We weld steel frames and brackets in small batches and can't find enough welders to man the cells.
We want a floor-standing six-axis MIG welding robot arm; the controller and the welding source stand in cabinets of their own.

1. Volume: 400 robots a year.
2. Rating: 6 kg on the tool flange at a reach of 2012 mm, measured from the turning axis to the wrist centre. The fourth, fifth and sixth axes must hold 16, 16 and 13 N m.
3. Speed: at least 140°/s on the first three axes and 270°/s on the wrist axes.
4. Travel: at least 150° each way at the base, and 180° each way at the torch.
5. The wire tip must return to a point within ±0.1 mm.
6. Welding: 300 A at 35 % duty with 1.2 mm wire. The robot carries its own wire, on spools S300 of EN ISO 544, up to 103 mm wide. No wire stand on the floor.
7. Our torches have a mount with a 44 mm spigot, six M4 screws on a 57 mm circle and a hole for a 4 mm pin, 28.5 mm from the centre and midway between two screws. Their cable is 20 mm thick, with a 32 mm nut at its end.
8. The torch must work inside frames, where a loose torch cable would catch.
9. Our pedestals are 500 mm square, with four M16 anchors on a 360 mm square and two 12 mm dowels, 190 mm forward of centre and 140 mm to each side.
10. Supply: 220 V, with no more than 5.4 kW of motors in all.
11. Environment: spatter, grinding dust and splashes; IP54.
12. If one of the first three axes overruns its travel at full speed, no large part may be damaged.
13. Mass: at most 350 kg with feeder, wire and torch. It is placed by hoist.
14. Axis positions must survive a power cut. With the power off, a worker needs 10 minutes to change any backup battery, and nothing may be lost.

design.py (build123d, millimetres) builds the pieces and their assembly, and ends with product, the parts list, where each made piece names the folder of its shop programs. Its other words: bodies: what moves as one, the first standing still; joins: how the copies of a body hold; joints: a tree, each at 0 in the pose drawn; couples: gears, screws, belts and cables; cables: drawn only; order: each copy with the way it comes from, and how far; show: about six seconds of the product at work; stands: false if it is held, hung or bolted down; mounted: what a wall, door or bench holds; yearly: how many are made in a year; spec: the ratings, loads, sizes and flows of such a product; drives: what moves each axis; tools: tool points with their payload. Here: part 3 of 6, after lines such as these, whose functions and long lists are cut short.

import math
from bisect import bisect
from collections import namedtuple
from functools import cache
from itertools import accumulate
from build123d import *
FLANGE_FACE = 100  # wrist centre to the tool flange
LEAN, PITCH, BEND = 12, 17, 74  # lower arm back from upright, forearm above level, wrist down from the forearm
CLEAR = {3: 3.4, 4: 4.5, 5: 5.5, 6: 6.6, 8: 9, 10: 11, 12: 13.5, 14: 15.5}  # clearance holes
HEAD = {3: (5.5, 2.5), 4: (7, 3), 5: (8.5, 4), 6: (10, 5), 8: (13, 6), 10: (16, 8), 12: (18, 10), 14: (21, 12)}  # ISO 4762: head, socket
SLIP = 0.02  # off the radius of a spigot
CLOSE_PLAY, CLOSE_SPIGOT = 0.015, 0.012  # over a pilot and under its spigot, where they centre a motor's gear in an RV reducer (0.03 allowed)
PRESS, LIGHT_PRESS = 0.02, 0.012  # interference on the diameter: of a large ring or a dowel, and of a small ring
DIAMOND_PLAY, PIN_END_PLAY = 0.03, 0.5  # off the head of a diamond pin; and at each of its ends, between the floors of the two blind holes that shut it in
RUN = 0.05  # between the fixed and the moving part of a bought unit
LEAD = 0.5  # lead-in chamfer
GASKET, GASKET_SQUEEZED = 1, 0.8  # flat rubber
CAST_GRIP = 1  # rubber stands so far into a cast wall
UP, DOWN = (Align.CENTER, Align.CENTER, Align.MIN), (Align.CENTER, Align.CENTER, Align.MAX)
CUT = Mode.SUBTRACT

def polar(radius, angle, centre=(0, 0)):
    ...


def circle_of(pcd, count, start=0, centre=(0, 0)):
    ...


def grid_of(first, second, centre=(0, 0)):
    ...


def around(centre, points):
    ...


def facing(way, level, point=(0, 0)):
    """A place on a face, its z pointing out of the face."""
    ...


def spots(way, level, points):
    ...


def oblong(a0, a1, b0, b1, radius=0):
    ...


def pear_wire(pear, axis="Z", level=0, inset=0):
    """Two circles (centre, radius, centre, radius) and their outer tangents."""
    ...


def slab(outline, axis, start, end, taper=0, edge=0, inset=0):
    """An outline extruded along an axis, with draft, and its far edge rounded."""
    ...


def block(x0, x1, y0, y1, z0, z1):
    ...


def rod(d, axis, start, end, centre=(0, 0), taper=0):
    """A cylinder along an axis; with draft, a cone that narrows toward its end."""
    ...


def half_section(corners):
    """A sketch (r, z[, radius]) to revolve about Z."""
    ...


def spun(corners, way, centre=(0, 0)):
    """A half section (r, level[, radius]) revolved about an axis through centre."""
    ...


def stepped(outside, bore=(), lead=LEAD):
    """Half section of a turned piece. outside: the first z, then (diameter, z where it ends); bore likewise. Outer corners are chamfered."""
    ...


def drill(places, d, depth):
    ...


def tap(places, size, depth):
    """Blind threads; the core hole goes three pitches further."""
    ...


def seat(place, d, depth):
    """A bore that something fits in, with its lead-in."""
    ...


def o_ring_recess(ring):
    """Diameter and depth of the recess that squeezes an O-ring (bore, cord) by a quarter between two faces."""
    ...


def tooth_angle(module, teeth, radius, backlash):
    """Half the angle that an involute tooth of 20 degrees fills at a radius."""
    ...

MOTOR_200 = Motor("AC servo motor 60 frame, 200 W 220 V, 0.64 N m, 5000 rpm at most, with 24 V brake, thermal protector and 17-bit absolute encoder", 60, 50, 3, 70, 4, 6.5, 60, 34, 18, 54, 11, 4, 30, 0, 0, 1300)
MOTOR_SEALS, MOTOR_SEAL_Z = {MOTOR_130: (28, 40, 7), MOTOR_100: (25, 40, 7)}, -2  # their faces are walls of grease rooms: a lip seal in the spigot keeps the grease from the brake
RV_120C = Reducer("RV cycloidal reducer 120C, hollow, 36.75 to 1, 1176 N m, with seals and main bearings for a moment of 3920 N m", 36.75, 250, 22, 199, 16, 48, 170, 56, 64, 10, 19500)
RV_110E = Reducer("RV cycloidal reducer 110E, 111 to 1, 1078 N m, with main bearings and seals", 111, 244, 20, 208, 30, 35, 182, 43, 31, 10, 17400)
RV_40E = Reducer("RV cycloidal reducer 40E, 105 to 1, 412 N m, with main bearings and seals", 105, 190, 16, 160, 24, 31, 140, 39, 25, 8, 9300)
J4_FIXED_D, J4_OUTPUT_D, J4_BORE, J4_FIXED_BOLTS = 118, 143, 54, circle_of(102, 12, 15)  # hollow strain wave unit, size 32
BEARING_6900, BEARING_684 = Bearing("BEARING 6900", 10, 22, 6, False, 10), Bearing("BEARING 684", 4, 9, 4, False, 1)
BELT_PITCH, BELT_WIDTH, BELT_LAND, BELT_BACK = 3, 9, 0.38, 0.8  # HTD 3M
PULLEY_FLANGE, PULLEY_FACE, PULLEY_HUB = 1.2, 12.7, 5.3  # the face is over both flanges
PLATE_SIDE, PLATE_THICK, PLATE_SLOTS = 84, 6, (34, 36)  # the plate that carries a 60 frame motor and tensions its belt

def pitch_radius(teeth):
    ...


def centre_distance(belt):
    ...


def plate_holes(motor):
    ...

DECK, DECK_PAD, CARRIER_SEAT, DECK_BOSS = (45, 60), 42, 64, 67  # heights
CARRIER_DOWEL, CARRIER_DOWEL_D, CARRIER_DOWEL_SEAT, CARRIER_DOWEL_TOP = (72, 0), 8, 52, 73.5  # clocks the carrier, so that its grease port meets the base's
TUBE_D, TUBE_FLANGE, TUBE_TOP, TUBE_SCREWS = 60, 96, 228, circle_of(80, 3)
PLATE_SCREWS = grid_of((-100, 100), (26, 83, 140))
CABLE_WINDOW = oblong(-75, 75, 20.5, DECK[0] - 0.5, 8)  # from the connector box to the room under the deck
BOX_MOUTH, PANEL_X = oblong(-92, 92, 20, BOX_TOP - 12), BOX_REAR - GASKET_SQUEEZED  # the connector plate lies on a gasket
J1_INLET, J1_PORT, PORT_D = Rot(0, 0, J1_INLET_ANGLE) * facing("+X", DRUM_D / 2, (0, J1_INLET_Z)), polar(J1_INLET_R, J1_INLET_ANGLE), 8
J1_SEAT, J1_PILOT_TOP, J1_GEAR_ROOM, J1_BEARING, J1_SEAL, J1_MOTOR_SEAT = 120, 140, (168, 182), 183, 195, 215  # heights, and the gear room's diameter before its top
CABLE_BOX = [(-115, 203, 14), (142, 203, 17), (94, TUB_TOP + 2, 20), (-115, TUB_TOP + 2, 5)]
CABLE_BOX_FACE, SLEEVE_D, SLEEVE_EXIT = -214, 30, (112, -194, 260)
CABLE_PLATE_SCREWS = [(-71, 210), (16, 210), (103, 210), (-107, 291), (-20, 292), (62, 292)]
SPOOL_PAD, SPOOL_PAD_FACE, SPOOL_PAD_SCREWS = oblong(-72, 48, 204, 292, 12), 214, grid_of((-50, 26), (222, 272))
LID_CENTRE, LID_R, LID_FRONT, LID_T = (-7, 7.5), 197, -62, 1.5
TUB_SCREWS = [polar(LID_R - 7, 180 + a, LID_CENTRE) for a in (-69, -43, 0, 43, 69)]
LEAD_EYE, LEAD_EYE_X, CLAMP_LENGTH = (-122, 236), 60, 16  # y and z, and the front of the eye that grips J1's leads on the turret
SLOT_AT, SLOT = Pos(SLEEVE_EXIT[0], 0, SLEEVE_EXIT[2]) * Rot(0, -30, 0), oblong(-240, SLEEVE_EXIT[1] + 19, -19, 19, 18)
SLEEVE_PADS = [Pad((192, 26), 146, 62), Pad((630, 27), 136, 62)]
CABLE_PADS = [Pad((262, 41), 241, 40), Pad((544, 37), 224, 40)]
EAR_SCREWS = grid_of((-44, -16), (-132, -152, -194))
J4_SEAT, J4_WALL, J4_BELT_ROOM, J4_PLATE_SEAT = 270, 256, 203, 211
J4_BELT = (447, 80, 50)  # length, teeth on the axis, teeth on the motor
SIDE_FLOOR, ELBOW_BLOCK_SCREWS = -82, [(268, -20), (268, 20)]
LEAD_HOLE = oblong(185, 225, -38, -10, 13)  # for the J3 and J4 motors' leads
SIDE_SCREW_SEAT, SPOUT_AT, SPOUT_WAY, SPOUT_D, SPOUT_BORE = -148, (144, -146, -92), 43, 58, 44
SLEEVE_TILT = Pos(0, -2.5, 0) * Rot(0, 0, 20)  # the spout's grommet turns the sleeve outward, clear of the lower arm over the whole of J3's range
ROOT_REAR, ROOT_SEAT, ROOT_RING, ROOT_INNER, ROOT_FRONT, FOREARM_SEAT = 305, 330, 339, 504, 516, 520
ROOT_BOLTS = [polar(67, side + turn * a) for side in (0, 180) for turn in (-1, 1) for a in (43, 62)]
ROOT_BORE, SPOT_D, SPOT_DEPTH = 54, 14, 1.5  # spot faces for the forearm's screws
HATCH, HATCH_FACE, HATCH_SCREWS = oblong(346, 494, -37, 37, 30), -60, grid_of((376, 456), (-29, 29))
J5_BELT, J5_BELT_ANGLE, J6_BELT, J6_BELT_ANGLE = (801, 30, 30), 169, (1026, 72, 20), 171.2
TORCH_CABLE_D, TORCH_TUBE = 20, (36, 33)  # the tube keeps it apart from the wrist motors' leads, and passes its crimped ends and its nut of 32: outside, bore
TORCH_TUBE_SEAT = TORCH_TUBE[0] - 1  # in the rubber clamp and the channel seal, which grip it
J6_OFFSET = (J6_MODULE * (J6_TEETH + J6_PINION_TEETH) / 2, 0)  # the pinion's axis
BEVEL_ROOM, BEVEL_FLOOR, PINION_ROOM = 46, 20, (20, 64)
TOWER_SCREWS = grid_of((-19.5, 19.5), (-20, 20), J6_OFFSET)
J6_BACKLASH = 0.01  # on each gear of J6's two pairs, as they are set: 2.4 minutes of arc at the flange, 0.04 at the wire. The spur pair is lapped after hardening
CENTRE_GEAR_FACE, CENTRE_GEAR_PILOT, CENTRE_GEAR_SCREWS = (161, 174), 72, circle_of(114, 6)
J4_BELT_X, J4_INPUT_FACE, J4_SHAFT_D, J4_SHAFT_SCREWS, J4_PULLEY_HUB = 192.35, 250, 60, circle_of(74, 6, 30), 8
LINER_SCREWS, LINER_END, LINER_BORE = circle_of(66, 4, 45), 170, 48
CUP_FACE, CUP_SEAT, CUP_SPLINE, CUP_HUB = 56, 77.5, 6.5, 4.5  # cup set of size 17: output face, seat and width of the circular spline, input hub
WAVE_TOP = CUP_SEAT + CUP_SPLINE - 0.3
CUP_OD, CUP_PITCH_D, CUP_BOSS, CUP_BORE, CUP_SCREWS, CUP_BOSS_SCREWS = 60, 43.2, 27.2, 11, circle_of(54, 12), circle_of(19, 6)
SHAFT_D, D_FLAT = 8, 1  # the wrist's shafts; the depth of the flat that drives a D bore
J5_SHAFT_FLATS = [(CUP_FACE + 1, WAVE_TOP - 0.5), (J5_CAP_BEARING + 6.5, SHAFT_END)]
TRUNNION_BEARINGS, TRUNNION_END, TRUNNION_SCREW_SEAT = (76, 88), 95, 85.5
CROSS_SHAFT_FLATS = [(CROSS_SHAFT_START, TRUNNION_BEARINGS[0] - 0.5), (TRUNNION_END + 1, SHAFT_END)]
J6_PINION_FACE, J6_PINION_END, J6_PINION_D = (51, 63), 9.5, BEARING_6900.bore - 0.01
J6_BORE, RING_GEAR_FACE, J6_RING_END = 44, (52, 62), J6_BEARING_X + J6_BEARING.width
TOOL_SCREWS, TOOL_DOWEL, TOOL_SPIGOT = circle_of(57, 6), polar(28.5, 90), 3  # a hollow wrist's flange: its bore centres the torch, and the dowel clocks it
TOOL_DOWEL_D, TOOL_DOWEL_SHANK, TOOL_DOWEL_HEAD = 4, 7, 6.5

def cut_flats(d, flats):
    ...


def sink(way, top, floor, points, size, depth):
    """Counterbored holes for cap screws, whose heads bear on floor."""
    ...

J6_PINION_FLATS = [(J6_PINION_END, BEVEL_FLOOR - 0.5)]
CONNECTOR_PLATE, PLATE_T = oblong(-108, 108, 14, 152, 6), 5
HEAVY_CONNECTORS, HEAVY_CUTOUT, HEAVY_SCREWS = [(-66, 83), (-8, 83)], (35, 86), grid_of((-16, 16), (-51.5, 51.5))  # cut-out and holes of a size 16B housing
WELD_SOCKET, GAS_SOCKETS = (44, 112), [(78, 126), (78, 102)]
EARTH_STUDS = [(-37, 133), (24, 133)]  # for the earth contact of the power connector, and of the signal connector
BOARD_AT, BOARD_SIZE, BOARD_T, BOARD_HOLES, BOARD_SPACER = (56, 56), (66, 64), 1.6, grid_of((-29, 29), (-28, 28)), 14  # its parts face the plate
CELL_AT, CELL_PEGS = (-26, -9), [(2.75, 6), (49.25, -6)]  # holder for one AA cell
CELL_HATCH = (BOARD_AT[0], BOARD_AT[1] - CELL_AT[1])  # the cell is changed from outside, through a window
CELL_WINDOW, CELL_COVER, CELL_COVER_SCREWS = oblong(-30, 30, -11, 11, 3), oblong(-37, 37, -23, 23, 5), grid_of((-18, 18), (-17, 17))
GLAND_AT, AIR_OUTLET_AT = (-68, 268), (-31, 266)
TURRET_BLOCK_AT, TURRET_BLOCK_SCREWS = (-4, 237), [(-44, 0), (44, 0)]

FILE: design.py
HATCH_T = TOWER_CAP_T = CELL_COVER_T = 3
TOWER_CAP = oblong(22.5, 75, -27.5, 27.5, 7)
Flange = namedtuple("Flange", "start end length holes")  # along an edge of the sheet; holes are (along the edge, from the bend's end, diameter)
SPOOL_AT, SPOOL_SCREWS, CONDUIT_AT, SPOOL_BRACKET_T, SPOOL_BRACKET_R = (-208, 379), circle_of(77, 3, 45), (-310, 278, 571), 6, 8
SPOOL_BRACKET_TOP = CONDUIT_AT[2] - SPOOL_BRACKET_T - SPOOL_BRACKET_R
SPOOL_BRACKET = [(-360, SPOOL_BRACKET_TOP), (-360, 463, 3), (-102, 205, 6), (44, 205, 6), (44, 294, 6), (-49, 294, 6), (-259, 504, 3), (-259, SPOOL_BRACKET_TOP)]
SPOOL_FLANGE = Flange(SPOOL_BRACKET[-1], SPOOL_BRACKET[0], 82, [(-259 - CONDUIT_AT[0], CONDUIT_AT[1] - SPOOL_PAD_FACE - SPOOL_BRACKET_T - SPOOL_BRACKET_R, 12)])
FEEDER_BRACKET_Y, FEEDER_BRACKET_T, FEEDER_BRACKET_R, FEEDER_FOOT = 10, 4, 5, -92
FEEDER_SCREWS = grid_of((-160, -100), (-16, -44))
FEEDER_BRACKET = [(-198, -101), (-198, -139, 4), (-140, -207, 3), (-126, -207), (-126, -121), (-126.5, -112, 2), (-81, -107), (-81, -101)]
FEEDER_FLANGES = [Flange((-81, -101), (-198, -101), 57, [(-81 - x, 1 - y, CLEAR[6]) for x, y in FEEDER_SCREWS]), Flange((-126, -207), (-126, -121), 57, [(z + 207, 1 - y, CLEAR[6]) for y, z in EAR_SCREWS])]
CLAMP_T, CLAMP_WIDTH, CLAMP_TOE, CLAMP_GRIP, WELD_CABLE_D = 1.5, 18, 8, 0.5, 14
CLAMP_LINER = 2  # the wall of the rubber bush under each saddle
# A guard keeps the wrist motors' leads from the J4 pulley, and they are tied to it
GUARD_Y, GUARD_X, GUARD_HALF, GUARD_T, GUARD_TIE_X = -44.5, (171, 245, 276), 27, 1.5, 200  # its face toward the pulley; its tip, its web and the end of its foot
WRIST_LEAD_D, WRIST_LEAD_PITCH, TIE_T, TIE_WIDTH = 5.5, 6, 1.2, 3.6
TIE_HALF = (3 * WRIST_LEAD_PITCH + WRIST_LEAD_D) / 2
GUARD_RISE, GUARD_TIE_HOLES = GUARD_Y - SIDE_FLOOR, [(GUARD_TIE_X, side * (TIE_HALF + TIE_T / 2)) for side in (-1, 1)]


def plate(outline, thickness, holes):
    """holes: (diameter, points)."""
    with BuildPart() as part:
        add(slab(outline, "Z", 0, thickness))
        for d, points in holes:
            drill(spots("+Z", thickness, points), d, thickness)
    return part.part


def flange_plane(flange):
    """x along the edge, y into the blank."""
    return Location(Plane((*flange.start, 0), x_dir=Vector(*flange.end) - Vector(*flange.start), z_dir=(0, 0, 1)))


def bend_up(flange, t, r, side=1):
    """A flange at right angles on an edge that has the blank to its left; it rises toward z (side 1) or falls (side -1)."""
    z = (lambda h: h) if side > 0 else (lambda h: t - h)
    with BuildPart() as part:
        add(slab([(0.01, z(0)), (-r - t, z(0), r + t), (-r - t, z(t + r + flange.length)), (-r, z(t + r + flange.length)), (-r, z(t), r), (0.01, z(t))], "X", 0, math.dist(flange.start, flange.end)))
        for along, out, d in flange.holes:
            drill([facing("+Y", -r, (along, z(t + r + out)))], d, t)
    return flange_plane(flange) * part.part


def make_connector_plate():
    with BuildPart() as part:
        add(plate(CONNECTOR_PLATE, PLATE_T, [(CLEAR[5], PLATE_SCREWS), (4, [p for c in HEAVY_CONNECTORS for p in around(c, HEAVY_SCREWS)]), (3, around(BOARD_AT, BOARD_HOLES)), (20, [WELD_SOCKET]), (12, GAS_SOCKETS),
                                             (4, [*EARTH_STUDS, *around(CELL_HATCH, CELL_COVER_SCREWS)])]))
        add(Pos(*CELL_HATCH) * slab(CELL_WINDOW, "Z", 0, PLATE_T), mode=CUT)
        with BuildSketch():
            with Locations(*HEAVY_CONNECTORS):
                RectangleRounded(*HEAVY_CUTOUT, 2)
        extrude(amount=PLATE_T, mode=CUT)
    return part.part


def make_connector_gasket():
    with BuildPart() as part:
        add(plate(CONNECTOR_PLATE, GASKET, [(CLEAR[5], PLATE_SCREWS)]))
        add(slab([(*corner, 3) for corner in BOX_MOUTH], "Z", 0, GASKET), mode=CUT)
    return part.part


def make_battery_cover():
    return plate(CELL_COVER, CELL_COVER_T, [(CLEAR[4], CELL_COVER_SCREWS)])


def make_battery_gasket():
    with BuildPart() as part:
        add(plate(CELL_COVER, GASKET, [(CLEAR[4], CELL_COVER_SCREWS)]))
        add(slab(CELL_WINDOW, "Z", 0, GASKET), mode=CUT)
    return part.part


def make_tub_lid():
    with BuildPart() as part:
        add(rod(2 * LID_R, "Z", 0, LID_T, LID_CENTRE))
        split(bisect_by=Plane.YZ.offset(LID_FRONT), keep=Keep.BOTTOM)
        fillet(part.edges().filter_by(Axis.Z).group_by(Axis.X)[-1], 3)
        drill(spots("+Z", LID_T, TUB_SCREWS), CLEAR[4], LID_T)
    return part.part


def make_lead_guard():
    (tip, web, end), t = GUARD_X, GUARD_T
    with BuildPart() as part:
        add(slab([(tip, 0), (web + t, 0, 2 * t), (web + t, GUARD_RISE, t), (end, GUARD_RISE), (end, GUARD_RISE + t), (web, GUARD_RISE + t, 2 * t), (web, t, t), (tip, t)], "Y", -GUARD_HALF, GUARD_HALF))
        drill(spots("+Z", t, GUARD_TIE_HOLES), 5, t)
        drill(spots("+Z", GUARD_RISE + t, ELBOW_BLOCK_SCREWS), CLEAR[4], t)
    return part.part


def make_cable_plate():
    return plate(CABLE_BOX, PLATE_T, [(CLEAR[4], CABLE_PLATE_SCREWS), (32, [GLAND_AT]), (12, [AIR_OUTLET_AT]), (4, around(TURRET_BLOCK_AT, TURRET_BLOCK_SCREWS))])


def make_root_cover():
    return plate(HATCH, HATCH_T, [(CLEAR[4], HATCH_SCREWS)])


def make_tower_cap():
    return plate(TOWER_CAP, TOWER_CAP_T, [(CLEAR[3], TOWER_SCREWS)])


def make_tower_gasket():
    return plate(TOWER_CAP, GASKET, [(CLEAR[3], TOWER_SCREWS), (BEVEL_ROOM, [J6_OFFSET])])


def make_motor_plate():
    half = PLATE_SIDE / 2
    with BuildPart() as part:
        add(plate(oblong(-half, half, -half, half, 6), PLATE_THICK, [(MOTOR_200.spigot + 0.4, [(0, 0)]), (MOTOR_200.screw, circle_of(MOTOR_200.pcd, 4, 45))]))
        with BuildSketch():
            with Locations(*plate_holes((0, 0))):
                SlotOverall(8, CLEAR[4])
        extrude(amount=PLATE_THICK, mode=CUT)
    return part.part


def make_spool_bracket():
    with BuildPart() as part:
        add(plate(SPOOL_BRACKET, SPOOL_BRACKET_T, [(CLEAR[8], SPOOL_PAD_SCREWS), (CLEAR[6], around(SPOOL_AT, SPOOL_SCREWS))]))
        add(bend_up(SPOOL_FLANGE, SPOOL_BRACKET_T, SPOOL_BRACKET_R, -1))
    return part.part


def make_feeder_bracket():
    with BuildPart() as part:
        add(slab(FEEDER_BRACKET, "Z", 0, FEEDER_BRACKET_T))
        for flange in FEEDER_FLANGES:
            add(bend_up(flange, FEEDER_BRACKET_T, FEEDER_BRACKET_R))
    return part.part


def saddle(d, span, screw):
    """A clamp over a cable of diameter d that runs along x."""
    t, w, h, tip = CLAMP_T, d / 2, d - CLAMP_GRIP, span / 2 + CLAMP_TOE
    inside, outside = [(w, h, t), (w, 0, 2 * t), (tip, 0)], [(tip, t), (w + t, t, t), (w + t, h + t, 2 * t)]
    with BuildPart() as part:
        add(slab(inside + outside + [(-y, *rest) for y, *rest in (inside + outside)[::-1]], "X", -CLAMP_WIDTH / 2, CLAMP_WIDTH / 2))
        drill(spots("+Z", t, [(0, -span / 2), (0, span / 2)]), CLEAR[screw], t)
    return part.part


def make_cable_clamp():
    return saddle(WELD_CABLE_D + 2 * CLAMP_LINER, CABLE_PADS[0].span, 5)


def make_sleeve_clamp():
    return saddle(SLEEVE_D + 2 * CLAMP_LINER, SLEEVE_PADS[0].span, 6)


def make_battery_board():
    return plate(oblong(-BOARD_SIZE[0] / 2, BOARD_SIZE[0] / 2, -BOARD_SIZE[1] / 2, BOARD_SIZE[1] / 2), BOARD_T, [(3.2, BOARD_HOLES), (2.65, around(CELL_AT, CELL_PEGS))])


# ---------------------------------------------------------------- bought: fasteners, bearings and seals
def revolved(outline):
    with BuildPart() as part:
        revolve(half_section(outline), Axis.Z)
    return part.part


def hexagon(across, z0, z1):
    return slab(circle_of(across / math.cos(math.pi / 6), 6), "Z", z0, z1)


CAPTIVE_WASHER = {5: 1, 6: 1.6}  # ISO 10644: thickness; it is twice the thread across


@cache
def make_screw(standard, size, length):
    """Cap screw, with or without a captive washer, button screw, set screw or screw plug; the face that bears lies on z = 0."""
    r, (head, socket), point, washer = size / 2, HEAD[size], 0.1 * size, CAPTIVE_WASHER[size] if standard == "ISO10644" else 0
    shank = [(0, washer - length), (r - point, washer - length), (r, washer + point - length), (r, 0)]
    cap = [(head / 2, washer), (head / 2, washer + size - point), (head / 2 - point, washer + size)]
    top, socket, crown = {"ISO4762": (size, socket, cap), "ISO10644": (washer + size, socket, [(size, 0), (size, washer), *cap]),
                          "ISO7380": (0.55 * size, 0.62 * size, [(0.95 * size, 0), (0.95 * size, 0.1 * size), (0.7 * size, 0.42 * size), (0.4 * size, 0.55 * size)]),
                          "ISO4026": (0, size / 2, []), "DIN906": (0, size / 2, []), "plug": (3, size / 2, [(0.7 * size, 0), (0.7 * size, 3)])}[standard]
    with BuildPart() as part:
        revolve(half_section(shank + crown + [(0, top)]), Axis.Z)
        add(hexagon(socket, top - 0.45 * size, top), mode=CUT)
    return part.part


def make_stop_plate(buffer):
    return revolved(stepped([-buffer.length, (buffer.stud, 0), (buffer.d, buffer.plate)]))


def make_stop_buffer(buffer):
    return revolved([(0, buffer.plate), (buffer.d / 2, buffer.plate), (buffer.d / 2, buffer.height, 1.5), (0, buffer.height)])


ROOT_NUT = 8, 4.7  # ISO 4032 M5: across flats, height


def make_root_nut():
    """On a captive washer."""
    with BuildPart() as part:
        add(rod(10, "Z", 0, CAPTIVE_WASHER[5]))
        add(hexagon(ROOT_NUT[0], CAPTIVE_WASHER[5], CAPTIVE_WASHER[5] + ROOT_NUT[1]))
        Hole(2.5)
    return part.part


@cache
def make_bearing_ring(bearing, outer):
    """The rolling elements are drawn as one ring with the outer race."""
    r0, r1, w = bearing.bore / 2, bearing.outside / 2, bearing.width
    mid, size, gap = (r0 + r1) / 2, min(w, r1 - r0) * 0.3, (r1 - r0) * 0.12
    with BuildPart() as part:
        revolve(half_section(oblong(mid + gap, r1, 0, w) if outer else oblong(r0, mid - gap, 0, w)), Axis.Z)
        with BuildSketch(Plane.XZ):
            with Locations((mid, w / 2)):
                if bearing.rollers:
                    RegularPolygon(size + (0 if outer else 0.03), 4)
                else:
                    Circle(size + (0 if outer else 0.02))
        revolve(axis=Axis.Z, mode=Mode.ADD if outer else CUT)
    return part.part


def make_seal(sizes):
    """Rotary shaft seal; the air side lies on z = 0."""
    r0, r1, w = sizes[0] / 2, sizes[1] / 2 + 0.1, sizes[2]
    t = (r1 - r0) / 4
    return revolved([(r0 + t / 2, 0), (r1, 0), (r1, w), (r1 - t, w), (r1 - t, t), (r0 + 1.6 * t, t), (r0 + 1.6 * t, 0.85 * w), (r0 + t / 2, 0.85 * w), (r0 - 0.1, 0.6 * w), (r0 + t / 2, 0.3 * w)])


def make_washer(bore, outside, thickness):
    return revolved(oblong(bore / 2, outside / 2, 0, thickness))


def make_dowel(d, length=12):
    return revolved(stepped([0, (d, length)], lead=0.4))


def make_diamond_pin(d, shank, head):
    """Its shank is pressed in. Its head keeps two lands, toward +y and -y, so it clocks a piece that a pilot on its x axis centres."""
    land, r = d / 8, d / 2
    with BuildPart() as part:
        revolve(half_section(stepped([0, (d, shank), (d - DIAMOND_PLAY, shank + head)], lead=0.4)), Axis.Z)
        add([slab([(side * land, -r), (side * d, -r), (side * d, r), (side * land, r), (side * 0.8 * r, 0)], "Z", shank, shank + head) for side in (-1, 1)], mode=CUT)
    return part.part


O_RING_CORD, O_RING_GROOVE = 3, (2.4, 4)


def make_o_ring(reducer):
    with BuildPart() as part:
        with Locations((0, 0, -reducer.back / 2)):
            Torus(reducer.body_d / 2 - O_RING_GROOVE[0] + O_RING_CORD / 2, O_RING_CORD / 2)
    return part.part


def make_face_ring(ring):
    """An O-ring in its recess, whose mouth lies on z = 0."""
    with BuildPart() as part:
        with Locations((0, 0, -o_ring_recess(ring)[1] / 2)):
            Torus(sum(ring) / 2, ring[1] / 2)
    return part.part


# ---------------------------------------------------------------- bought: servo motors (flange on z = 0, shaft toward +z)
def motor_section(motor):
    half, nook = motor.face / 2, motor.pcd / 2 / math.sqrt(2) - HEAD[motor.screw][0] / 2 - 1.5
    return [p for a, b in ((1, 1), (-1, 1), (-1, -1), (1, -1)) for p in [(a * half, b * (nook - 2), 1.5), (a * (nook + 2), b * nook), (a * nook, b * (nook + 2)), (a * (nook - 2), b * half, 1.5)][::a * b]]


def motor_plugs(motor):
    """Where the power lead and the encoder lead leave, each as a place whose z points along the lead."""
    rear = -motor.stator - motor.brake - motor.encoder
    if motor.face > 60:
        return [facing("+X", motor.face / 2 + 26, (0, 18 - motor.stator)), facing("+X", motor.encoder_d / 2 + 18, (0, rear + motor.encoder / 2))]
    return [facing("-Z", rear - 8, (x, 0)) for x in (-12, 12)]


@cache
def make_motor_stator(motor):
    half, journal = motor.face / 2, motor.shaft / 2 + 3
    with BuildPart() as part:
        add(slab(oblong(-half, half, -half, half, motor.face / 14), "Z", 0, -motor.flange))
        add(slab(motor_section(motor), "Z", -motor.flange, -motor.stator))
        add(rod(motor.spigot - CLOSE_SPIGOT, "Z", 0, motor.spigot_h))
        with Locations((0, 0, -motor.flange - 6)):
            with PolarLocations(half, 4):
                with GridLocations(0, motor.face / 7, 1, 3):
                    Box(motor.face / 30, motor.face / 22, motor.stator - motor.flange - 12, align=DOWN, mode=CUT)  # cooling grooves
        if motor.face > 60:
            add(motor_plugs(motor)[0] * rod(28, "Z", 0, -30))
        add(spun([(0, 10), (journal + RUN, 10), (journal + RUN, -motor.flange - 4), (0.3 * motor.face, -motor.flange - 4), (0.3 * motor.face, 8 - motor.stator),
                  (journal + RUN, 8 - motor.stator), (journal + RUN, -motor.stator), (0, -motor.stator)], "Z"), mode=CUT)
        drill(spots("+Z", 0, circle_of(motor.pcd, 4, 45)), CLEAR[motor.screw], motor.flange)
        if motor in MOTOR_SEALS:
            drill([facing("+Z", motor.spigot_h)], MOTOR_SEALS[motor][1], motor.spigot_h - MOTOR_SEAL_Z)
    return part.part


@cache
def make_motor_rotor(motor):
    """Shaft with its magnet drum, brake disc, code disc, and its key or flat."""
    journal, brake, code = motor.shaft + 6, -motor.stator - motor.brake / 2, -motor.stator - motor.brake - motor.encoder / 2
    with BuildPart() as part:
        revolve(half_section(stepped([code - 1, (0.6 * motor.encoder_d, code), (6, brake - 2), (0.55 * motor.face, brake + 2), (journal, 8.1 - motor.stator), (0.6 * motor.face - 1, -motor.flange - 4.1),
                                      (journal, motor.shoulder), (motor.shaft - 0.01, motor.shaft_end)], lead=0.3)), Axis.Z)
        if motor.key:
            add(slab(oblong(-motor.key / 2 + 0.01, motor.key / 2 - 0.01, motor.shoulder + 3, motor.shaft_end - 2, 2.9), "X", motor.shaft / 2 - 2, motor.shaft / 2 + 2.5))
            tap([facing("+Z", motor.shaft_end)], motor.tip, 16)
        else:
            cut_flats(motor.shaft, [(motor.shoulder, motor.shaft_end)])
    return part.part


@cache
def make_motor_brake(motor):
    mid, r = -motor.stator - motor.brake / 2, motor.shaft / 2 + 4
    with BuildPart() as part:
        add(slab(motor_section(motor), "Z", -motor.stator, -motor.stator - motor.brake, inset=0.4))
        if motor.face > 60:
            heads = spots("-Z", -motor.stator - motor.brake, circle_of(0.84 * motor.face, 4, 45))
            add([place * (rod(8.5, "Z", 0, 4) - hexagon(4, 1.5, 4)) for place in heads])  # its tie screws
        add(spun([(0, 0), (r, 0), (r, mid + 2.2), (0.3 * motor.face, mid + 2.2), (0.3 * motor.face, mid - 2.2), (4, mid - 2.2), (4, -300), (0, -300)], "Z"), mode=CUT)
    return part.part


@cache
def make_motor_encoder(motor):
    r, top = motor.encoder_d / 2, -motor.stator - motor.brake
    with BuildPart() as part:
        revolve(half_section([(r - 3, top), (r, top), (r, top - motor.encoder, 3), (0, top - motor.encoder), (0, top - motor.encoder + 3), (r - 3, top - motor.encoder + 3)]), Axis.Z)
        for plug in motor_plugs(motor)[motor.face > 60:]:
            add(plug * (rod(20, "Z", 0, -20.5) if motor.face > 60 else block(-8, 8, -7, 7, -9, 0)))
    return part.part


# ---------------------------------------------------------------- bought: reducers (the case's seat on z = 0, output toward +z)
RV_RECESS = {RV_120C: (85, 10), RV_110E: (44, -12), RV_40E: (38, -18)}  # room for the input gear: diameter, floor


def make_rv_case(reducer, bolts):
    body_r, out, deep, wide = (reducer.body_d - CLOSE_SPIGOT) / 2, reducer.output_d / 2 + RUN, *O_RING_GROOVE
    groove = -reducer.back / 2
    with BuildPart() as part:
        revolve(half_section([(out, -reducer.back), (body_r - 1, -reducer.back), (body_r, 1 - reducer.back), (body_r, groove - wide / 2), (body_r - deep, groove - wide / 2), (body_r - deep, groove + wide / 2),
                              (body_r, groove + wide / 2), (body_r, 0), (reducer.flange_d / 2, 0), (reducer.flange_d / 2, reducer.flange, 1), (body_r, reducer.flange), (body_r, reducer.front, 1), (out, reducer.front),
                              (out, reducer.flange), (out - 10, reducer.flange), (out - 10, -4), (out, -4)]), Axis.Z)
        drill(spots("+Z", reducer.flange, bolts), CLEAR[reducer.screw], reducer.flange)
    return part.part


def make_rv_output(reducer, bolts, size, ports=(), dowels=()):
    r, (recess, floor) = reducer.output_d / 2 - SLIP, RV_RECESS[reducer]
    with BuildPart() as part:
        revolve(half_section([(recess / 2, -reducer.back), (r, -reducer.back), (r, -4 - RUN), (r - 10, -4 - RUN), (r - 10, reducer.flange + RUN), (r, reducer.flange + RUN), (r, reducer.face - LEAD), (r - LEAD, reducer.face),
                              (reducer.bore / 2, reducer.face), (reducer.bore / 2, floor), (recess / 2, floor)]), Axis.Z)
        tap(spots("+Z", reducer.face, bolts), size, RV_THREAD)
        for port in ports:
            drill([facing("+Z", reducer.face, port)], PORT_D, reducer.face - reducer.flange + 10)  # lets grease in to the pins
        for dowel in dowels:
            seat(facing("+Z", reducer.face, dowel), CARRIER_DOWEL_D + SLIP, CARRIER_DOWEL_TOP + PIN_END_PLAY - CARRIER_SEAT)
    return part.part


RV_THREAD, INPUT_REACH, DRAW_SCREW = 24, {RV_110E: 115, RV_40E: 100}, 60


def make_rv_input(reducer, motor):
    """Input gear on the motor's shaft, in the motor's coordinates; its teeth are drawn plain."""
    end, cone = INPUT_REACH[reducer], motor.shaft_end + 5
    with BuildPart() as part:
        revolve(half_section(stepped([motor.shoulder, (RV_RECESS[reducer][0] - 4, cone), (reducer.bore - 5, end - 15), (reducer.bore - 2 * RUN, end)],
                                     [motor.shoulder, (motor.shaft, motor.shaft_end + 0.5), (CLEAR[motor.tip], motor.shaft_end + DRAW_SCREW - 12), (11, end)], 0.3)), Axis.Z)
        add(block(0, motor.shaft / 2 + 2.8, -motor.key / 2, motor.key / 2, 0, motor.shaft_end + 0.5), mode=CUT)
    return part.part


def make_j1_input_sleeve():
    top = CENTRE_GEAR_FACE[0]
    with BuildPart() as part:
        revolve(half_section(stepped([J1_SEAT - RV_RECESS[RV_120C][1] + RUN, (RV_RECESS[RV_120C][0] - 2 * RUN, top - 13), (130, top), (CENTRE_GEAR_PILOT - 2 * SLIP, top + 5)], [J1_SEAT - RV_RECESS[RV_120C][1] + RUN, (RV_120C.bore, top + 5)])), Axis.Z)
        drill(spots("+Z", top, CENTRE_GEAR_SCREWS), 6, 13)
    return part.part


J4_JOINT, J4_INPUT_R, J4_SCREW_SEAT = ROOT_SEAT - 12, 32, 311  # the root's screws go in from behind, where a straight driver reaches them


def make_j4_circular_spline():
    r = J4_FIXED_D / 2 - SLIP
    with BuildPart() as part:
        revolve(half_section([(J4_INPUT_R + RUN, J4_SEAT), (r - LEAD, J4_SEAT), (r, J4_SEAT + LEAD), (r, 311), (r + 3, 314), (r, 317), (r, J4_JOINT - RUN), (J4_INPUT_R + RUN, J4_JOINT - RUN),
                              (J4_INPUT_R + RUN, 300 + RUN), (40, 300 + RUN), (40, 288 - RUN), (J4_INPUT_R + RUN, 288 - RUN)]), Axis.Z)
        tap(spots("-Z", J4_SEAT, J4_FIXED_BOLTS), 5, 13)
    return part.part


def make_j4_flexspline():
    r, out = J4_FIXED_D / 2 + RUN, J4_OUTPUT_D / 2 - SLIP
    with BuildPart() as part:
        revolve(half_section([(r, ROOT_REAR - 2), (out, ROOT_REAR - 2), (out, ROOT_SEAT - LEAD), (out - LEAD, ROOT_SEAT), (J4_BORE / 2, ROOT_SEAT), (J4_BORE / 2, J4_JOINT), (r, J4_JOINT), (r, 317), (r + 3, 314), (r, 311)]), Axis.Z)
        sink("-Z", ROOT_REAR - 2, J4_SCREW_SEAT, ROOT_BOLTS, 5, ROOT_SEAT - J4_SCREW_SEAT)
        tap(spots("+Z", ROOT_SEAT, LINER_SCREWS), 4, 8.5)
    return part.part


def make_j4_wave_generator():
    with BuildPart() as part:
        revolve(half_section(stepped([J4_INPUT_FACE, (82, J4_INPUT_FACE + 12), (2 * J4_INPUT_R, 288), (79.9, 300), (2 * J4_INPUT_R, J4_JOINT - 0.5)], [J4_INPUT_FACE, (J4_SHAFT_D, J4_INPUT_FACE + 2.5), (J4_BORE, J4_JOINT - 0.5)], 0.3)), Axis.Z)
        drill(spots("-Z", J4_INPUT_FACE, J4_SHAFT_SCREWS), 4, 12)
    return part.part


CUP_BOSS_T, CUP_HUB_D = 3.5, 18


def make_j5_circular_spline():
    with BuildPart() as part:
        revolve(half_section(stepped([CUP_SEAT, (CUP_OD - SLIP, CUP_SEAT + CUP_SPLINE)], [CUP_SEAT, (CUP_PITCH_D + 0.1, CUP_SEAT + CUP_SPLINE)], 0.3)), Axis.Z)
        drill(spots("+Z", CUP_SEAT + CUP_SPLINE, CUP_SCREWS), 3.5, CUP_SPLINE)
    return part.part


def make_j5_flexspline():
    r, t, top, boss = CUP_PITCH_D / 2 - 0.1, 0.6, CUP_SEAT + CUP_SPLINE, CUP_BOSS / 2
    with BuildPart() as part:
        revolve(half_section([(CUP_BORE / 2, CUP_FACE), (boss, CUP_FACE), (boss, CUP_FACE + 0.5), (r, CUP_FACE + 0.5, 2.2), (r, top), (r - t, top), (r - t, CUP_FACE + 0.5 + t, 1.6), (boss, CUP_FACE + 0.5 + t),
                              (boss, CUP_FACE + CUP_BOSS_T), (CUP_BORE / 2, CUP_FACE + CUP_BOSS_T)]), Axis.Z)
        drill(spots("+Z", CUP_FACE + CUP_BOSS_T, CUP_BOSS_SCREWS), CLEAR[5], CUP_BOSS_T)
    return part.part


J5_SET_SCREW = facing("+X", CUP_HUB_D / 2, (0, CUP_SEAT - CUP_HUB / 2))


def d_bore(d, start, end):
    """A bore along z with a flat between two heights."""
    return rod(d, "Z", start - 60, end + 60) - block(d / 2 - D_FLAT, d, -d, d, start, end)


def make_j5_wave_generator():
    with BuildPart() as part:
        revolve(half_section(stepped([CUP_SEAT - CUP_HUB, (CUP_HUB_D, CUP_SEAT), (CUP_PITCH_D - 1.5, WAVE_TOP)], lead=0.3)), Axis.Z)
        with Locations((0, 0, WAVE_TOP)):
            Torus(17.5, 1.3, mode=CUT)  # between the races of its thin bearing
        add(d_bore(SHAFT_D, CUP_SEAT - CUP_HUB, J5_SHAFT_FLATS[0][1] - 0.5), mode=CUT)
        drill([J5_SET_SCREW], 3, CUP_HUB_D / 2)
    return part.part


# ---------------------------------------------------------------- bought: belts, pulleys and the bevel pair
def on_belt(belt, s, h):
    """The point s along the pitch line from the first pulley's top, h outside it; the second pulley lies along x."""
    r1, r2, distance = pitch_radius(belt[1]), pitch_radius(belt[2]), centre_distance(belt)
    a = math.asin((r1 - r2) / distance)
    run, wrap = distance * math.cos(a), r2 * (math.pi - 2 * a)
    if s < run:
        return (r1 + h) * math.sin(a) + s * math.cos(a), (r1 + h) * math.cos(a) - s * math.sin(a)
    if s < run + wrap:
        return polar(r2 + h, math.degrees(math.pi / 2 - a - (s - run) / r2), (distance, 0))
    if (s := s - run - wrap) < run:
        return distance + (r2 + h) * math.sin(a) - s * math.cos(a), -(r2 + h) * math.cos(a) - s * math.sin(a)
    return polar(r1 + h, math.degrees(a - math.pi / 2 - (s - run) / r1))


def make_belt(belt):
    """Its round teeth are drawn as trapezoids."""
    r1, r2, distance = pitch_radius(belt[1]), pitch_radius(belt[2]), centre_distance(belt)
    tooth = [(-0.85, -BELT_LAND + 0.03), (-0.4, -BELT_LAND - 1.05), (0.4, -BELT_LAND - 1.05), (0.85, -BELT_LAND + 0.03)]
    inside = [on_belt(belt, (k + 0.5) * BELT_PITCH + u, h) for k in range(belt[0] // BELT_PITCH) for u, h in tooth]
    with BuildPart() as part:
        extrude(Face(pear_wire(((0, 0), r1 + BELT_BACK, (distance, 0), r2 + BELT_BACK)), [Wire.make_polygon(inside)]), amount=BELT_WIDTH / 2, both=True)
    return part.part


# Every pulley is driven by its D bore; the set screw only keeps it in its place
Pulley = namedtuple("Pulley", "belt second bore hub_d hub boss screw flat", defaults=[(-PULLEY_FACE / 2, 30)])  # hub: its length, toward +z or -z; boss: a spacer on the other side; flat: from, to
PULLEYS = {"J4 pulley": Pulley(J4_BELT, 0, J4_SHAFT_D, 70, -J4_PULLEY_HUB, 0, 4, (-30, -PULLEY_FACE / 2 - 0.5)), "J4 motor pulley": Pulley(J4_BELT, 1, MOTOR_200.shaft, 25, 14.3, 0, 4),
           "J5 pulley": Pulley(J5_BELT, 0, SHAFT_D, 18, PULLEY_HUB, 2.5, 3), "J5 motor pulley": Pulley(J5_BELT, 1, MOTOR_200.shaft, 19, PULLEY_HUB, 0, 3),
           "J6 pulley": Pulley(J6_BELT, 0, SHAFT_D, 18, PULLEY_HUB, 2, 3), "J6 motor pulley": Pulley(J6_BELT, 1, MOTOR_200.shaft, 19, PULLEY_HUB, 0, 3)}


def pulley_screw(pulley):
    return facing("+X", pulley.hub_d / 2, (0, math.copysign(PULLEY_FACE / 2, pulley.hub) + pulley.hub / 2))


def make_pulley(pulley):
    teeth, half, centre = pulley.belt[1 + pulley.second], PULLEY_FACE / 2, (centre_distance(pulley.belt) * pulley.second, 0)
    r = pitch_radius(teeth) - BELT_LAND
    seated = [on_belt(pulley.belt, (k + 0.5) * BELT_PITCH, 0) for k in range(pulley.belt[0] // BELT_PITCH)]
    x, y = (max if pulley.second else min)(seated)
    with BuildPart() as part:
        revolve(half_section(stepped([-half, (2 * r + 4, PULLEY_FLANGE - half), (2 * r, half - PULLEY_FLANGE), (2 * r + 4, half)], lead=0)), Axis.Z)
        with BuildSketch():
            with PolarLocations(r, teeth, math.degrees(math.atan2(y, x - centre[0]))):
                Ellipse(1.3, 1)
        extrude(amount=half - PULLEY_FLANGE, both=True, mode=CUT)
        add(rod(pulley.hub_d, "Z", math.copysign(half, pulley.hub), math.copysign(half, pulley.hub) + pulley.hub))
        if pulley.boss:
            add(rod(10.5, "Z", -half, -half - pulley.boss))
        add(d_bore(pulley.bore, *pulley.flat), mode=CUT)
        drill([pulley_screw(pulley)], pulley.screw, pulley.hub_d / 2)
    return part.part


BEVEL_MODULE, BEVEL_TEETH, BEVEL_PINION_TEETH, BEVEL_WIDTH, BEVEL_HUB, BEVEL_GEAR_HUB = 1.25, 32, 16, 7, 14, 18
BEVEL_TOE = 1 - BEVEL_WIDTH / (BEVEL_MODULE * math.hypot(BEVEL_TEETH, BEVEL_PINION_TEETH) / 2)
BEVEL_GEAR_FRONT = BEVEL_TOE * (BEVEL_MODULE * BEVEL_PINION_TEETH / 2 + 1.25 * BEVEL_MODULE * math.sin(math.atan2(BEVEL_TEETH, BEVEL_PINION_TEETH)))
BEVEL_SET_SCREW = facing("+X", BEVEL_HUB / 2, (0, 24.2))

def bevel(teeth, mate, bore, hub, hub_end, phase=0):
    """A straight bevel gear with its cone's apex at the origin."""
    m, cone = BEVEL_MODULE, math.atan2(teeth, mate)
    virtual = teeth / math.cos(cone)
    at = lambda out, side=0, k=1: ((m * teeth / 2 + out * math.cos(cone)) * k, side * k, (m * mate / 2 - out * math.sin(cone)) * k)
    flank = [polar(m * (virtual / 2 + h), tooth_angle(m, virtual, m * (virtual / 2 + max(h, -0.6)), J6_BACKLASH)) for h in (-1.4, -0.6, 0, 0.5, 1)]
    section = [(r - m * virtual / 2, y) for r, y in flank] + [(r - m * virtual / 2, -y) for r, y in flank[::-1]]
    tooth = Solid.make_loft([Wire.make_polygon([at(*p, k) for p in section]) for k in (BEVEL_TOE + 0.003, 0.997)], True)
    (r0, _, z0), (r1, _, z1) = at(-1.25 * m, 0, BEVEL_TOE), at(-1.25 * m)
    with BuildPart() as part:
        revolve(half_section([(0, z0), (r0, z0), (r1, z1), (r1, z1 + 1.6), (hub / 2, z1 + 1.6), (hub / 2, hub_end - 0.5), (bore / 2 + 1.5, hub_end - 0.5), (bore / 2 + 1.5, hub_end), (0, hub_end)]), Axis.Z)
        with PolarLocations(0, teeth, phase):
            add(tooth)
    return part.part


def make_bevel_gear():
    """Warmed and pressed on to the pinion, which an anvil pin backs; the end screw keeps it there. The shrink fit carries 20 N m without play, three times the peak; the flat stands behind it."""
    with BuildPart() as part:
        add(bevel(BEVEL_TEETH, BEVEL_PINION_TEETH, BEARING_6900.bore, BEVEL_GEAR_HUB, BEVEL_FLOOR))
        add(rod(J6_PINION_D - PRESS, "Z", 0, BEVEL_FLOOR) - block(BEARING_6900.bore / 2 - D_FLAT, 10, -10, 10, 0, J6_PINION_FLATS[0][1] - 0.5), mode=CUT)
    return part.part


def make_bevel_pinion():
    with BuildPart() as part:
        add(bevel(BEVEL_PINION_TEETH, BEVEL_TEETH, SHAFT_D, BEVEL_HUB, TRUNNION_BEARINGS[0] - J6_OFFSET[0], BEND + J6_BELT_ANGLE + 180 / BEVEL_PINION_TEETH))
        add(d_bore(SHAFT_D, 0, CROSS_SHAFT_FLATS[0][1] - J6_OFFSET[0] - 0.5), mode=CUT)
        drill([BEVEL_SET_SCREW], 3, BEVEL_HUB / 2)
    return part.part


# ---------------------------------------------------------------- bought: connectors and fittings (the panel's face on z = 0)
POWER_POLES = [(5, grid_of((-9, 0, 9), (18, 31))), (3, grid_of((-9, -3, 3, 9), range(-32, 4, 7)))]  # diameter, places
SIGNAL_POLES = [(3, grid_of(range(-10, 11, 4), range(-33, 34, 6)))]


def make_heavy_connector(poles):
    """Bulkhead housing of size 16B with its insert and two locking levers."""
    with BuildPart() as part:
        add(plate(oblong(-21.5, 21.5, -58.5, 58.5, 4), 4, [(CLEAR[4], HEAVY_SCREWS)]))
        add(slab(oblong(-21.5, 21.5, -46, 46, 5), "Z", 4, 31))
        add(slab(oblong(-18, 18, -42, 42, 3), "Z", 31, 20), mode=CUT)
        add(block(-16, 16, -40, 40, -16, 26))
        for d, points in poles:
            drill(spots("+Z", 26, points), d, 8)
        for end in (-1, 1):
            claw = [(end * y, z, r) for y, z, r in ((26, 8, 4), (50, 8, 5), (58, 30, 5), (50, 49, 6), (22, 49, 4), (22, 41, 2), (35, 40, 3), (35, 28, 3), (24, 24, 3))]
            add([slab(claw, "X", side * 21, side * 24) for side in (-1, 1)])
            add(rod(8, "X", -22, 22, (end * 38, 44.5)))
            add(rod(7, "X", -25.5, 25.5, (end * 36, 14)))
    return part.part


def make_fitting(thread, across, height, bore, dome=0):
    """Gland, socket or plug: a thread into the panel, a hexagon, and a round nose."""
    with BuildPart() as part:
        add(hexagon(across, 0, height))
        add(rod(thread, "Z", 0, -9))
        if dome:
            add(spun([(0, height), (across / 2 - 0.5, height), (across / 2 - 0.5, height + dome, min(dome, across / 2) / 2.5), (0, height + dome)], "Z"))
        if bore:
            Hole(bore / 2)
    return part.part


LUG_T, LOCK_WASHER = 0.8, (4.3, 8, 0.5)


def make_earth_lug():
    with BuildPart() as part:
        add(plate(((0, 0), 4, (0, -8), 2.5), LUG_T, [(4.3, [(0, 0)])]))
        add(rod(5.5, "Y", -7, -16, (0, 2.75)))
    return part.part


# The leads through J1: diameter, place in the tube, y in the base's window, and height under the deck
Way = namedtuple("Way", "d at lane low")
TUBE_WAYS = {"J1 power": Way(12, (-1, -14), -63, 20), "J2 power": Way(12, (13, -13), -47, 8), "power trunk": Way(14, (17, 1), -30, 9), "J1 encoder": Way(6, (-19, -5), -16, 18),
             "J2 encoder": Way(6, (-15, -12), -6, 24), "signal trunk": Way(15, (0, 2), 8, 10), "feeder": Way(7, (-15, 13), 23, 16), "welding": Way(WELD_CABLE_D, (9, 15), 37, 9),
             "air": Way(8, (-16, 4), 52, 24), "gas": Way(8, (-5, 18), 64, 23)}
NECK_WAYS = {"J3 power": (8, 200, -30), "J3 encoder": (5, 193, -21), "J4 power": (6, 202, -18), "J4 encoder": (5, 212, -18), "feeder": (7, 209, -30), "gas": (6, 217, -27)}  # in the elbow's neck: diameter, x, y
WRIST_WAYS = {"J5 encoder": (73, 104), "J5 power": (90, 122), "J6 encoder": (107, 140), "J6 power": (124, 158)}  # round the torch's tube: angle in the root, and at the liner's mouth
WRIST_WAYS_R = (ROOT_BORE + TORCH_TUBE[0]) / 4, (LINER_BORE + TORCH_TUBE[0]) / 4
TUBE_CLAMP_Z, TUBE_DRAIN, NECK_GROMMET = 58, (-8, -21), (-82, -70)
WINDOW_SEAL, WINDOW_Z = (-200, -191), 32


def make_tube_clamp():
    with BuildPart() as part:
        add(rod(TUBE_D - 8 + 1, "Z", 0, CLAMP_LENGTH))
        add([rod(way.d, "Z", 0, CLAMP_LENGTH, way.at) for way in TUBE_WAYS.values()], mode=CUT)
        add(rod(3, "Z", 0, CLAMP_LENGTH, TUBE_DRAIN), mode=CUT)
    return part.part


def make_lead_clamp():
    with BuildPart() as part:
        add(rod(ROOT_BORE + 2 * CAST_GRIP, "Z", 0, CLAMP_LENGTH))
        add([rod(WRIST_LEAD_D, "Z", 0, CLAMP_LENGTH, polar(WRIST_WAYS_R[0], angle)) for angle, _ in WRIST_WAYS.values()], mode=CUT)
        Hole(TORCH_TUBE_SEAT / 2)
    return part.part


def make_clamp_liner(d):
    return revolved(oblong(d / 2, d / 2 + CLAMP_LINER, -CLAMP_WIDTH / 2 - 2, CLAMP_WIDTH / 2 + 2))


def make_cable_tie():
    """Round the guard and the four leads on it."""
    loop, top = oblong(-TIE_HALF, TIE_HALF, 0, GUARD_T + WRIST_LEAD_D), GUARD_T + WRIST_LEAD_D + TIE_T
    with BuildPart() as part:
        add(slab(loop, "X", -TIE_WIDTH / 2, TIE_WIDTH / 2, inset=-TIE_T))
        add(slab(loop, "X", -TIE_WIDTH / 2, TIE_WIDTH / 2), mode=CUT)
        add(block(-3.1, 3.1, -3.2, 3.2, top - TIE_T, top + 3.4))
    return part.part


def make_window_seal():
    with BuildPart() as part:
        add(slab(CABLE_WINDOW, "X", *WINDOW_SEAL, inset=-CAST_GRIP))
        add([rod(way.d, "X", *WINDOW_SEAL, (way.lane, WINDOW_Z)) for way in TUBE_WAYS.values()], mode=CUT)
    return part.part


def make_sleeve_grommet():
    with BuildPart() as part:
        add(spun(stepped([-3, (SPOUT_BORE + 7, 0), (SPOUT_BORE + 2 * CAST_GRIP, 14)], lead=1), "X"))
        add(SLEEVE_TILT * rod(SLEEVE_D, "X", -15, 30), mode=CUT)
    return part.part


def make_turret_grommet():
    with BuildPart() as part:
        add(slab(SLOT, "X", -12, -2, inset=-CAST_GRIP))
        split(bisect_by=Plane.XZ.offset(GASKET - GASKET_SQUEEZED - CABLE_BOX_FACE), keep=Keep.BOTTOM)
        add(rod(SLEEVE_D, "X", -12, -2, (SLEEVE_EXIT[1], 0)), mode=CUT)
    return part.part


def make_neck_grommet():
    with BuildPart() as part:
        add(slab(LEAD_HOLE, "Z", *NECK_GROMMET, inset=-CAST_GRIP))
        add([rod(d, "Z", *NECK_GROMMET, (x, y)) for d, x, y in NECK_WAYS.values()], mode=CUT)
    return part.part


CONDUIT_D, RELIEF_LENGTH = 8, 112


def make_conduit_end():
    return revolved([(4.1, -9), (6, -9), (6, 0), (14, 0), (14, 4), (9, 4), (9, 9), (14, 9), (9, RELIEF_LENGTH, 2), (4.1, RELIEF_LENGTH)])


TURRET_BLOCK, ELBOW_BLOCK = (52, 18, 40), (212, 256, -152, -102, -52, 52)  # half length, half width, height; from and to in x, y, z
ELBOW_PLUGS, ELBOW_PLUG_Y = [oblong(213, 243, -46, -18, 2), oblong(216, 240, -15, 15, 2), oblong(216, 243, 26, 46, 2)], -92  # elbow and feeder, wrist, user sockets: plugged in before the block is screwed down
BLOCK_FOOT = SIDE_FLOOR - GUARD_T


def make_turret_block():
    with BuildPart() as part:
        add(slab(oblong(-TURRET_BLOCK[0], TURRET_BLOCK[0], -TURRET_BLOCK[1], TURRET_BLOCK[1], 3), "Z", 0, TURRET_BLOCK[2], edge=2))
        sink("+Z", TURRET_BLOCK[2], 8, TURRET_BLOCK_SCREWS, 4, 8)
    return part.part


def make_elbow_block():
    with BuildPart() as part:
        add(block(*ELBOW_BLOCK))
        add([slab(plug, "Y", ELBOW_BLOCK[3], ELBOW_PLUG_Y) for plug in ELBOW_PLUGS])
        add(block(251, 256, ELBOW_BLOCK[3], BLOCK_FOOT, -GUARD_HALF, GUARD_HALF))
        add(block(251, GUARD_X[2], BLOCK_FOOT - 4, BLOCK_FOOT, -GUARD_HALF, GUARD_HALF))
        drill(spots("-Y", BLOCK_FOOT - 4, ELBOW_BLOCK_SCREWS), CLEAR[4], 4)
    return part.part


def make_user_socket():
    with BuildPart() as part:
        add(slab(oblong(-7, 7, -9, 9, 1), "Z", 0, 9))
        add(rod(12, "Z", 0, -9))
        drill([facing("+Z", 9)], 9, 6)
    return part.part


# ---------------------------------------------------------------- bought: spool holder and spool (axis y, the bracket's face on y = 0
SPOOL_D, GUARD_D, GUARD_SEAT = 270, 338, 136
SPOOL_BORE, SPOOL_SIDES, SPOOL_DRIVE, SPOOL_DRIVE_HOLE = 50.5, (16, 119), (44.5, 0), 10  # as on a spool S300 of EN ISO 544: the least bore, the greatest width of 103, the driving hole
SPOOL_HUB_D, SPOOL_THREAD = 50, (114, 131)  # the nut has its full thread on widths from 98 to 106


def make_spool_spindle():
    with BuildPart() as part:
        add(spun(stepped([0, (96, 11), (20, SPOOL_THREAD[1] - 3), (26, GUARD_SEAT), (12, GUARD_SEAT + 18)]), "Y"))
        drill(spots("-Y", 0, SPOOL_SCREWS), 6, 11)
    return part.part


def make_spool_hub():
    with BuildPart() as part:
        add(spun(stepped([11 + RUN, (106, SPOOL_SIDES[0]), (SPOOL_HUB_D, SPOOL_THREAD[0]), (48, SPOOL_THREAD[1])], [11 + RUN, (20.1, SPOOL_THREAD[1] - 3 - RUN), (28, SPOOL_THREAD[1])]), "Y"))
        add(spun(stepped([SPOOL_SIDES[0] - 2, (SPOOL_DRIVE_HOLE - 0.5, SPOOL_SIDES[0] + 12)], lead=1), "Y", SPOOL_DRIVE))  # couples the spool to the brake
    return part.part


def make_spool_nut():
    with BuildPart() as part:
        add(spun(stepped([SPOOL_SIDES[1], (76, SPOOL_SIDES[1] + 9)], [SPOOL_SIDES[1], (48, SPOOL_SIDES[1] + 9)], 1), "Y"))
    return part.part


def make_spool():
    (a, b), r, bore = SPOOL_SIDES, SPOOL_D / 2, SPOOL_BORE / 2
    with BuildPart() as part:
        add(spun([(bore, a), (80, a), (80, a + 1), (r, a + 1), (r, a + 5), (80, a + 5), (80, b - 5), (r, b - 5), (r, b - 1), (80, b - 1), (80, b), (bore, b)], "Y"))
        drill([facing("-Y", a, SPOOL_DRIVE)], SPOOL_DRIVE_HOLE, 15)
    return part.part


WIRE_TOP = 112


def make_wire_coil():
    with BuildPart() as part:
        add(spun(oblong(80, WIRE_TOP, SPOOL_SIDES[0] + 5, SPOOL_SIDES[1] - 5), "Y"))
    return part.part


def make_spool_guard():
    r = GUARD_D / 2
    with BuildPart() as part:
        add(spun([(6.25, GUARD_SEAT), (r - 6, GUARD_SEAT, 14), (r - 3, 14), (r, 14), (r - 3, GUARD_SEAT + 3, 17), (6.25, GUARD_SEAT + 3)], "Y"))
        add(block(-125, -85, 0, 80, 100, 160), mode=CUT)  # the wire's way out
    return part.part


def make_guard_nut():
    with BuildPart() as part:
        Cylinder(22, 14, align=UP)
        with PolarLocations(26, 6):
            Cylinder(7, 14, align=UP, mode=CUT)
        Hole(6)
    return part.part


# ---------------------------------------------------------------- bought: wire feeder (x along J4, the wire on that axis
FEEDER = (-191, 21, -64, 88, -72, 97)
FEEDER_ROLLS, ROLL_D, FEEDER_INLET, FEEDER_OUTLET = grid_of((-112, -62), (-19.3, 19.3)), 38, -275, 54
LID_SCREWS, FEED_MOTOR = [(-161, -65), (-3, -65)], (-87, -8)
DRIVE_SCREWS = circle_of(44, 3, 90, FEED_MOTOR)
POWER_STUD, CONTROL_SOCKET, GAS_NIPPLE = (-34, -53), (-30, 34), (-36, -54)  # the last two serve leads outside the arm; the nipple shuts itself
FEEDER_PORTS, FEEDER_PORT_END = [(-148, 67), (-162, 76)], FEEDER[4] - 8  # for the control lead and the gas hose that come through the arm
FEEDER_END_SCREWS = grid_of((-52, 76), (76, 50, 26, -64)), grid_of((-52, 76), (76, 63, -24, -37))  # their heads, in front and behind


def make_feeder_case():
    x0, x1, y0, y1, z0, z1 = FEEDER
    with BuildPart() as part:
        add(slab(oblong(x0, x1, z0, z1, 2), "Y", y0, y1, edge=4))
        add(slab(oblong(x0, x1, z0, z1), "Y", y0, y1 - 3, inset=3), mode=CUT)
        add(slab(oblong(-171, 6, FEEDER_FOOT, z0), "Y", -58, 58))  # insulating foot; the welding lead ends in it
        add([rod(12, "Z", z0 + 1, FEEDER_PORT_END, point) for point in FEEDER_PORTS])
        drill(spots("-Y", -58, [(x, -83) for x in (-144, -83, -21)]), 9, 116)
        tap(spots("-Z", FEEDER_FOOT, FEEDER_SCREWS), 6, 14)
        for x in (-148, -25):
            add(slab(oblong(x - 14, x + 14, z1, z1 + 13), "Y", y0, y0 + 22) - block(x - 9, x + 9, y0, y0 + 3, z1 + 4, z1 + 9))  # the lid's latches
        add(spun([(0, FEEDER_INLET), (10, FEEDER_INLET, 2), (15, x0 - 10), (15, x0), (0, x0)], "X"))
        add(spun([(0, x1), (13, x1), (11, FEEDER_OUTLET), (0, FEEDER_OUTLET)], "X"))
        add(spun(stepped([x0 - 24, (24, x0 - 8), (30, x0)]), "X", CONTROL_SOCKET))
        add(spun(stepped([x1, (30, x1 + 14), (20, x1 + 27)]), "X", POWER_STUD))
        for way, x, points in zip(("+X", "-X"), (x1, x0), FEEDER_END_SCREWS):
            add([place * spun([(0, 0), (3.8, 0), (3.8, 2.4, 2), (0, 2.4)], "Z") for place in spots(way, x, points)])
        add(rod(3, "X", FEEDER_INLET, FEEDER_OUTLET), mode=CUT)
        add([block(x - 6, x + 6, y0, y0 + 14, z0, z + 6) for x, z in LID_SCREWS])
        tap(spots("-Y", y0, LID_SCREWS), 4, 9)
        add(rod(20, "X", x0, x0 + 12, GAS_NIPPLE))
        drill([facing("-X", x0, GAS_NIPPLE)], 10, 10)
        drill(spots("+Y", y1, DRIVE_SCREWS), CLEAR[5], 3)
    return part.part


def make_feeder_lid():
    x0, x1, y0, _, z0, z1 = FEEDER
    with BuildPart() as part:
        add(slab([(y0, z0), (y0 - 9, z0 + 15), (y0 - 9, z1 - 9), (y0, z1)], "X", x0, x1))
        add(block(x0 + 3, x1 - 3, y0 - 6, y0, z0 + 16, z1 - 10), mode=CUT)
        drill(spots("-Y", y0 - 9, LID_SCREWS), 8.2, 7)
        drill(spots("-Y", y0 - 2, LID_SCREWS), CLEAR[4], 2)
    return part.part


def make_feeder_drive():
    """Roll frame with its four rolls, wire guides and pressure arms, and the geared motor behind it."""
    x0, x1, _, y1, _, _ = FEEDER
    with BuildPart() as part:
        add(slab(oblong(-150, -24, -45, 45, 10), "Y", 8, 20))
        add(rod(64, "Y", 20, y1 - 3, FEED_MOTOR))
        tap(spots("+Y", y1 - 3, DRIVE_SCREWS), 5, 9)
        add([rod(9, "X", a, b) for a, b in ((x0 + 3, -128), (-95, -79), (-46, x1 - 3))])
        add([block(x - 4, x + 4, 0, 9, -5, 5) for x in (-140, -87, -34)])
        add([spun(stepped([-9, (12, -6), (ROLL_D, -0.6), (ROLL_D - 1, 0.6), (ROLL_D, 6), (12, 8)]), "Y", p) for p in FEEDER_ROLLS])
        add([block(x - 22, x + 22, -8, 9, 41, 50) for x in (-112, -62)])
        add([rod(14, "Z", 50, 78, (x, 0)) for x in (-128, -46)])
        add([rod(3, "X", a, b) for a, b in ((x0, -126), (-98, -76), (-48, x1))], mode=CUT)
    return part.part


def make_gas_nipple():
    with BuildPart() as part:
        add(spun(stepped([FEEDER[0] - 26, (13, FEEDER[0] - 8), (15, FEEDER[0]), (10, FEEDER[0] + 8)]), "X", GAS_NIPPLE))
        add(rod(6, "X", FEEDER[0] - 26, FEEDER[0] - 4, GAS_NIPPLE), mode=CUT)
    return part.part


# ---------------------------------------------------------------- bought: torch with its shock sensor mount (x along J6)
MOUNT_END, MOUNT_SEAT, SENSOR, NECK_START, NECK_KNEE, NECK_BEND, NECK_D, NOZZLE = 122, 108, (196, 225, 301), 347, 380, 22, 15, (66, 148)
NOZZLE_AT = Pos(NECK_KNEE, 0, 0) * Rot(0, NECK_BEND, 0)


def make_torch_mount():
    with BuildPart() as part:
        add(spun(stepped([FLANGE_FACE - TOOL_SPIGOT, (J6_BORE - SLIP, FLANGE_FACE), (72, MOUNT_END)], [FLANGE_FACE - TOOL_SPIGOT, (34, MOUNT_END)], 1), "X"))
        add(block(MOUNT_SEAT + 2, MOUNT_END, -36, 36, 19, 20.5), mode=CUT)  # the slit beside its clamp block
        add(slab([(112, -34), (121, -47, 3), (204, -47, 5), (SENSOR[1], -20), (SENSOR[0] - 3, -18), (SENSOR[0] - 5, -31, 3), (124, -31), (112, -22)], "Y", -9.5, 9.5))
        add(spun(stepped([SENSOR[0], (44, SENSOR[1])], [SENSOR[0], (20, SENSOR[1])], 2), "X"))
        add(slab(oblong(-15, 15, 11, 22.5, 2), "X", SENSOR[0], SENSOR[1] - 3))  # the lug of the sensor's collar, its screw and its slit
        drill([facing("-Y", -15, (SENSOR[0] + 13, 16.5))], 7, 4)
        add([block(SENSOR[0], SENSOR[1], *span, -4.5, -2.5) for span in ((-22, -17), (17, 22))], mode=CUT)
        sink("+X", MOUNT_END, MOUNT_SEAT, TOOL_SCREWS, 4, MOUNT_SEAT - FLANGE_FACE)
        drill([facing("-X", FLANGE_FACE, TOOL_DOWEL)], TOOL_DOWEL_D, TOOL_DOWEL_HEAD + PIN_END_PLAY)
    return part.part


def make_cable_stud():
    with BuildPart() as part:
        add(spun(stepped([FLANGE_FACE + 4, (31, 173)], [FLANGE_FACE + 4, (5, 173)], 1), "X"))
    return part.part


def make_stud_nut():
    with BuildPart() as part:
        add(spun(stepped([173, (32, 184), (26, 188), (31, SENSOR[0]), (20, SENSOR[1])], [173, (5, SENSOR[1])], 1), "X"))
        drill([Rot(angle, 0, 0) * facing("-Y", -16, (178.5, 0)) for angle in (-25, 155)], 5, 4)  # for a pin spanner
    return part.part
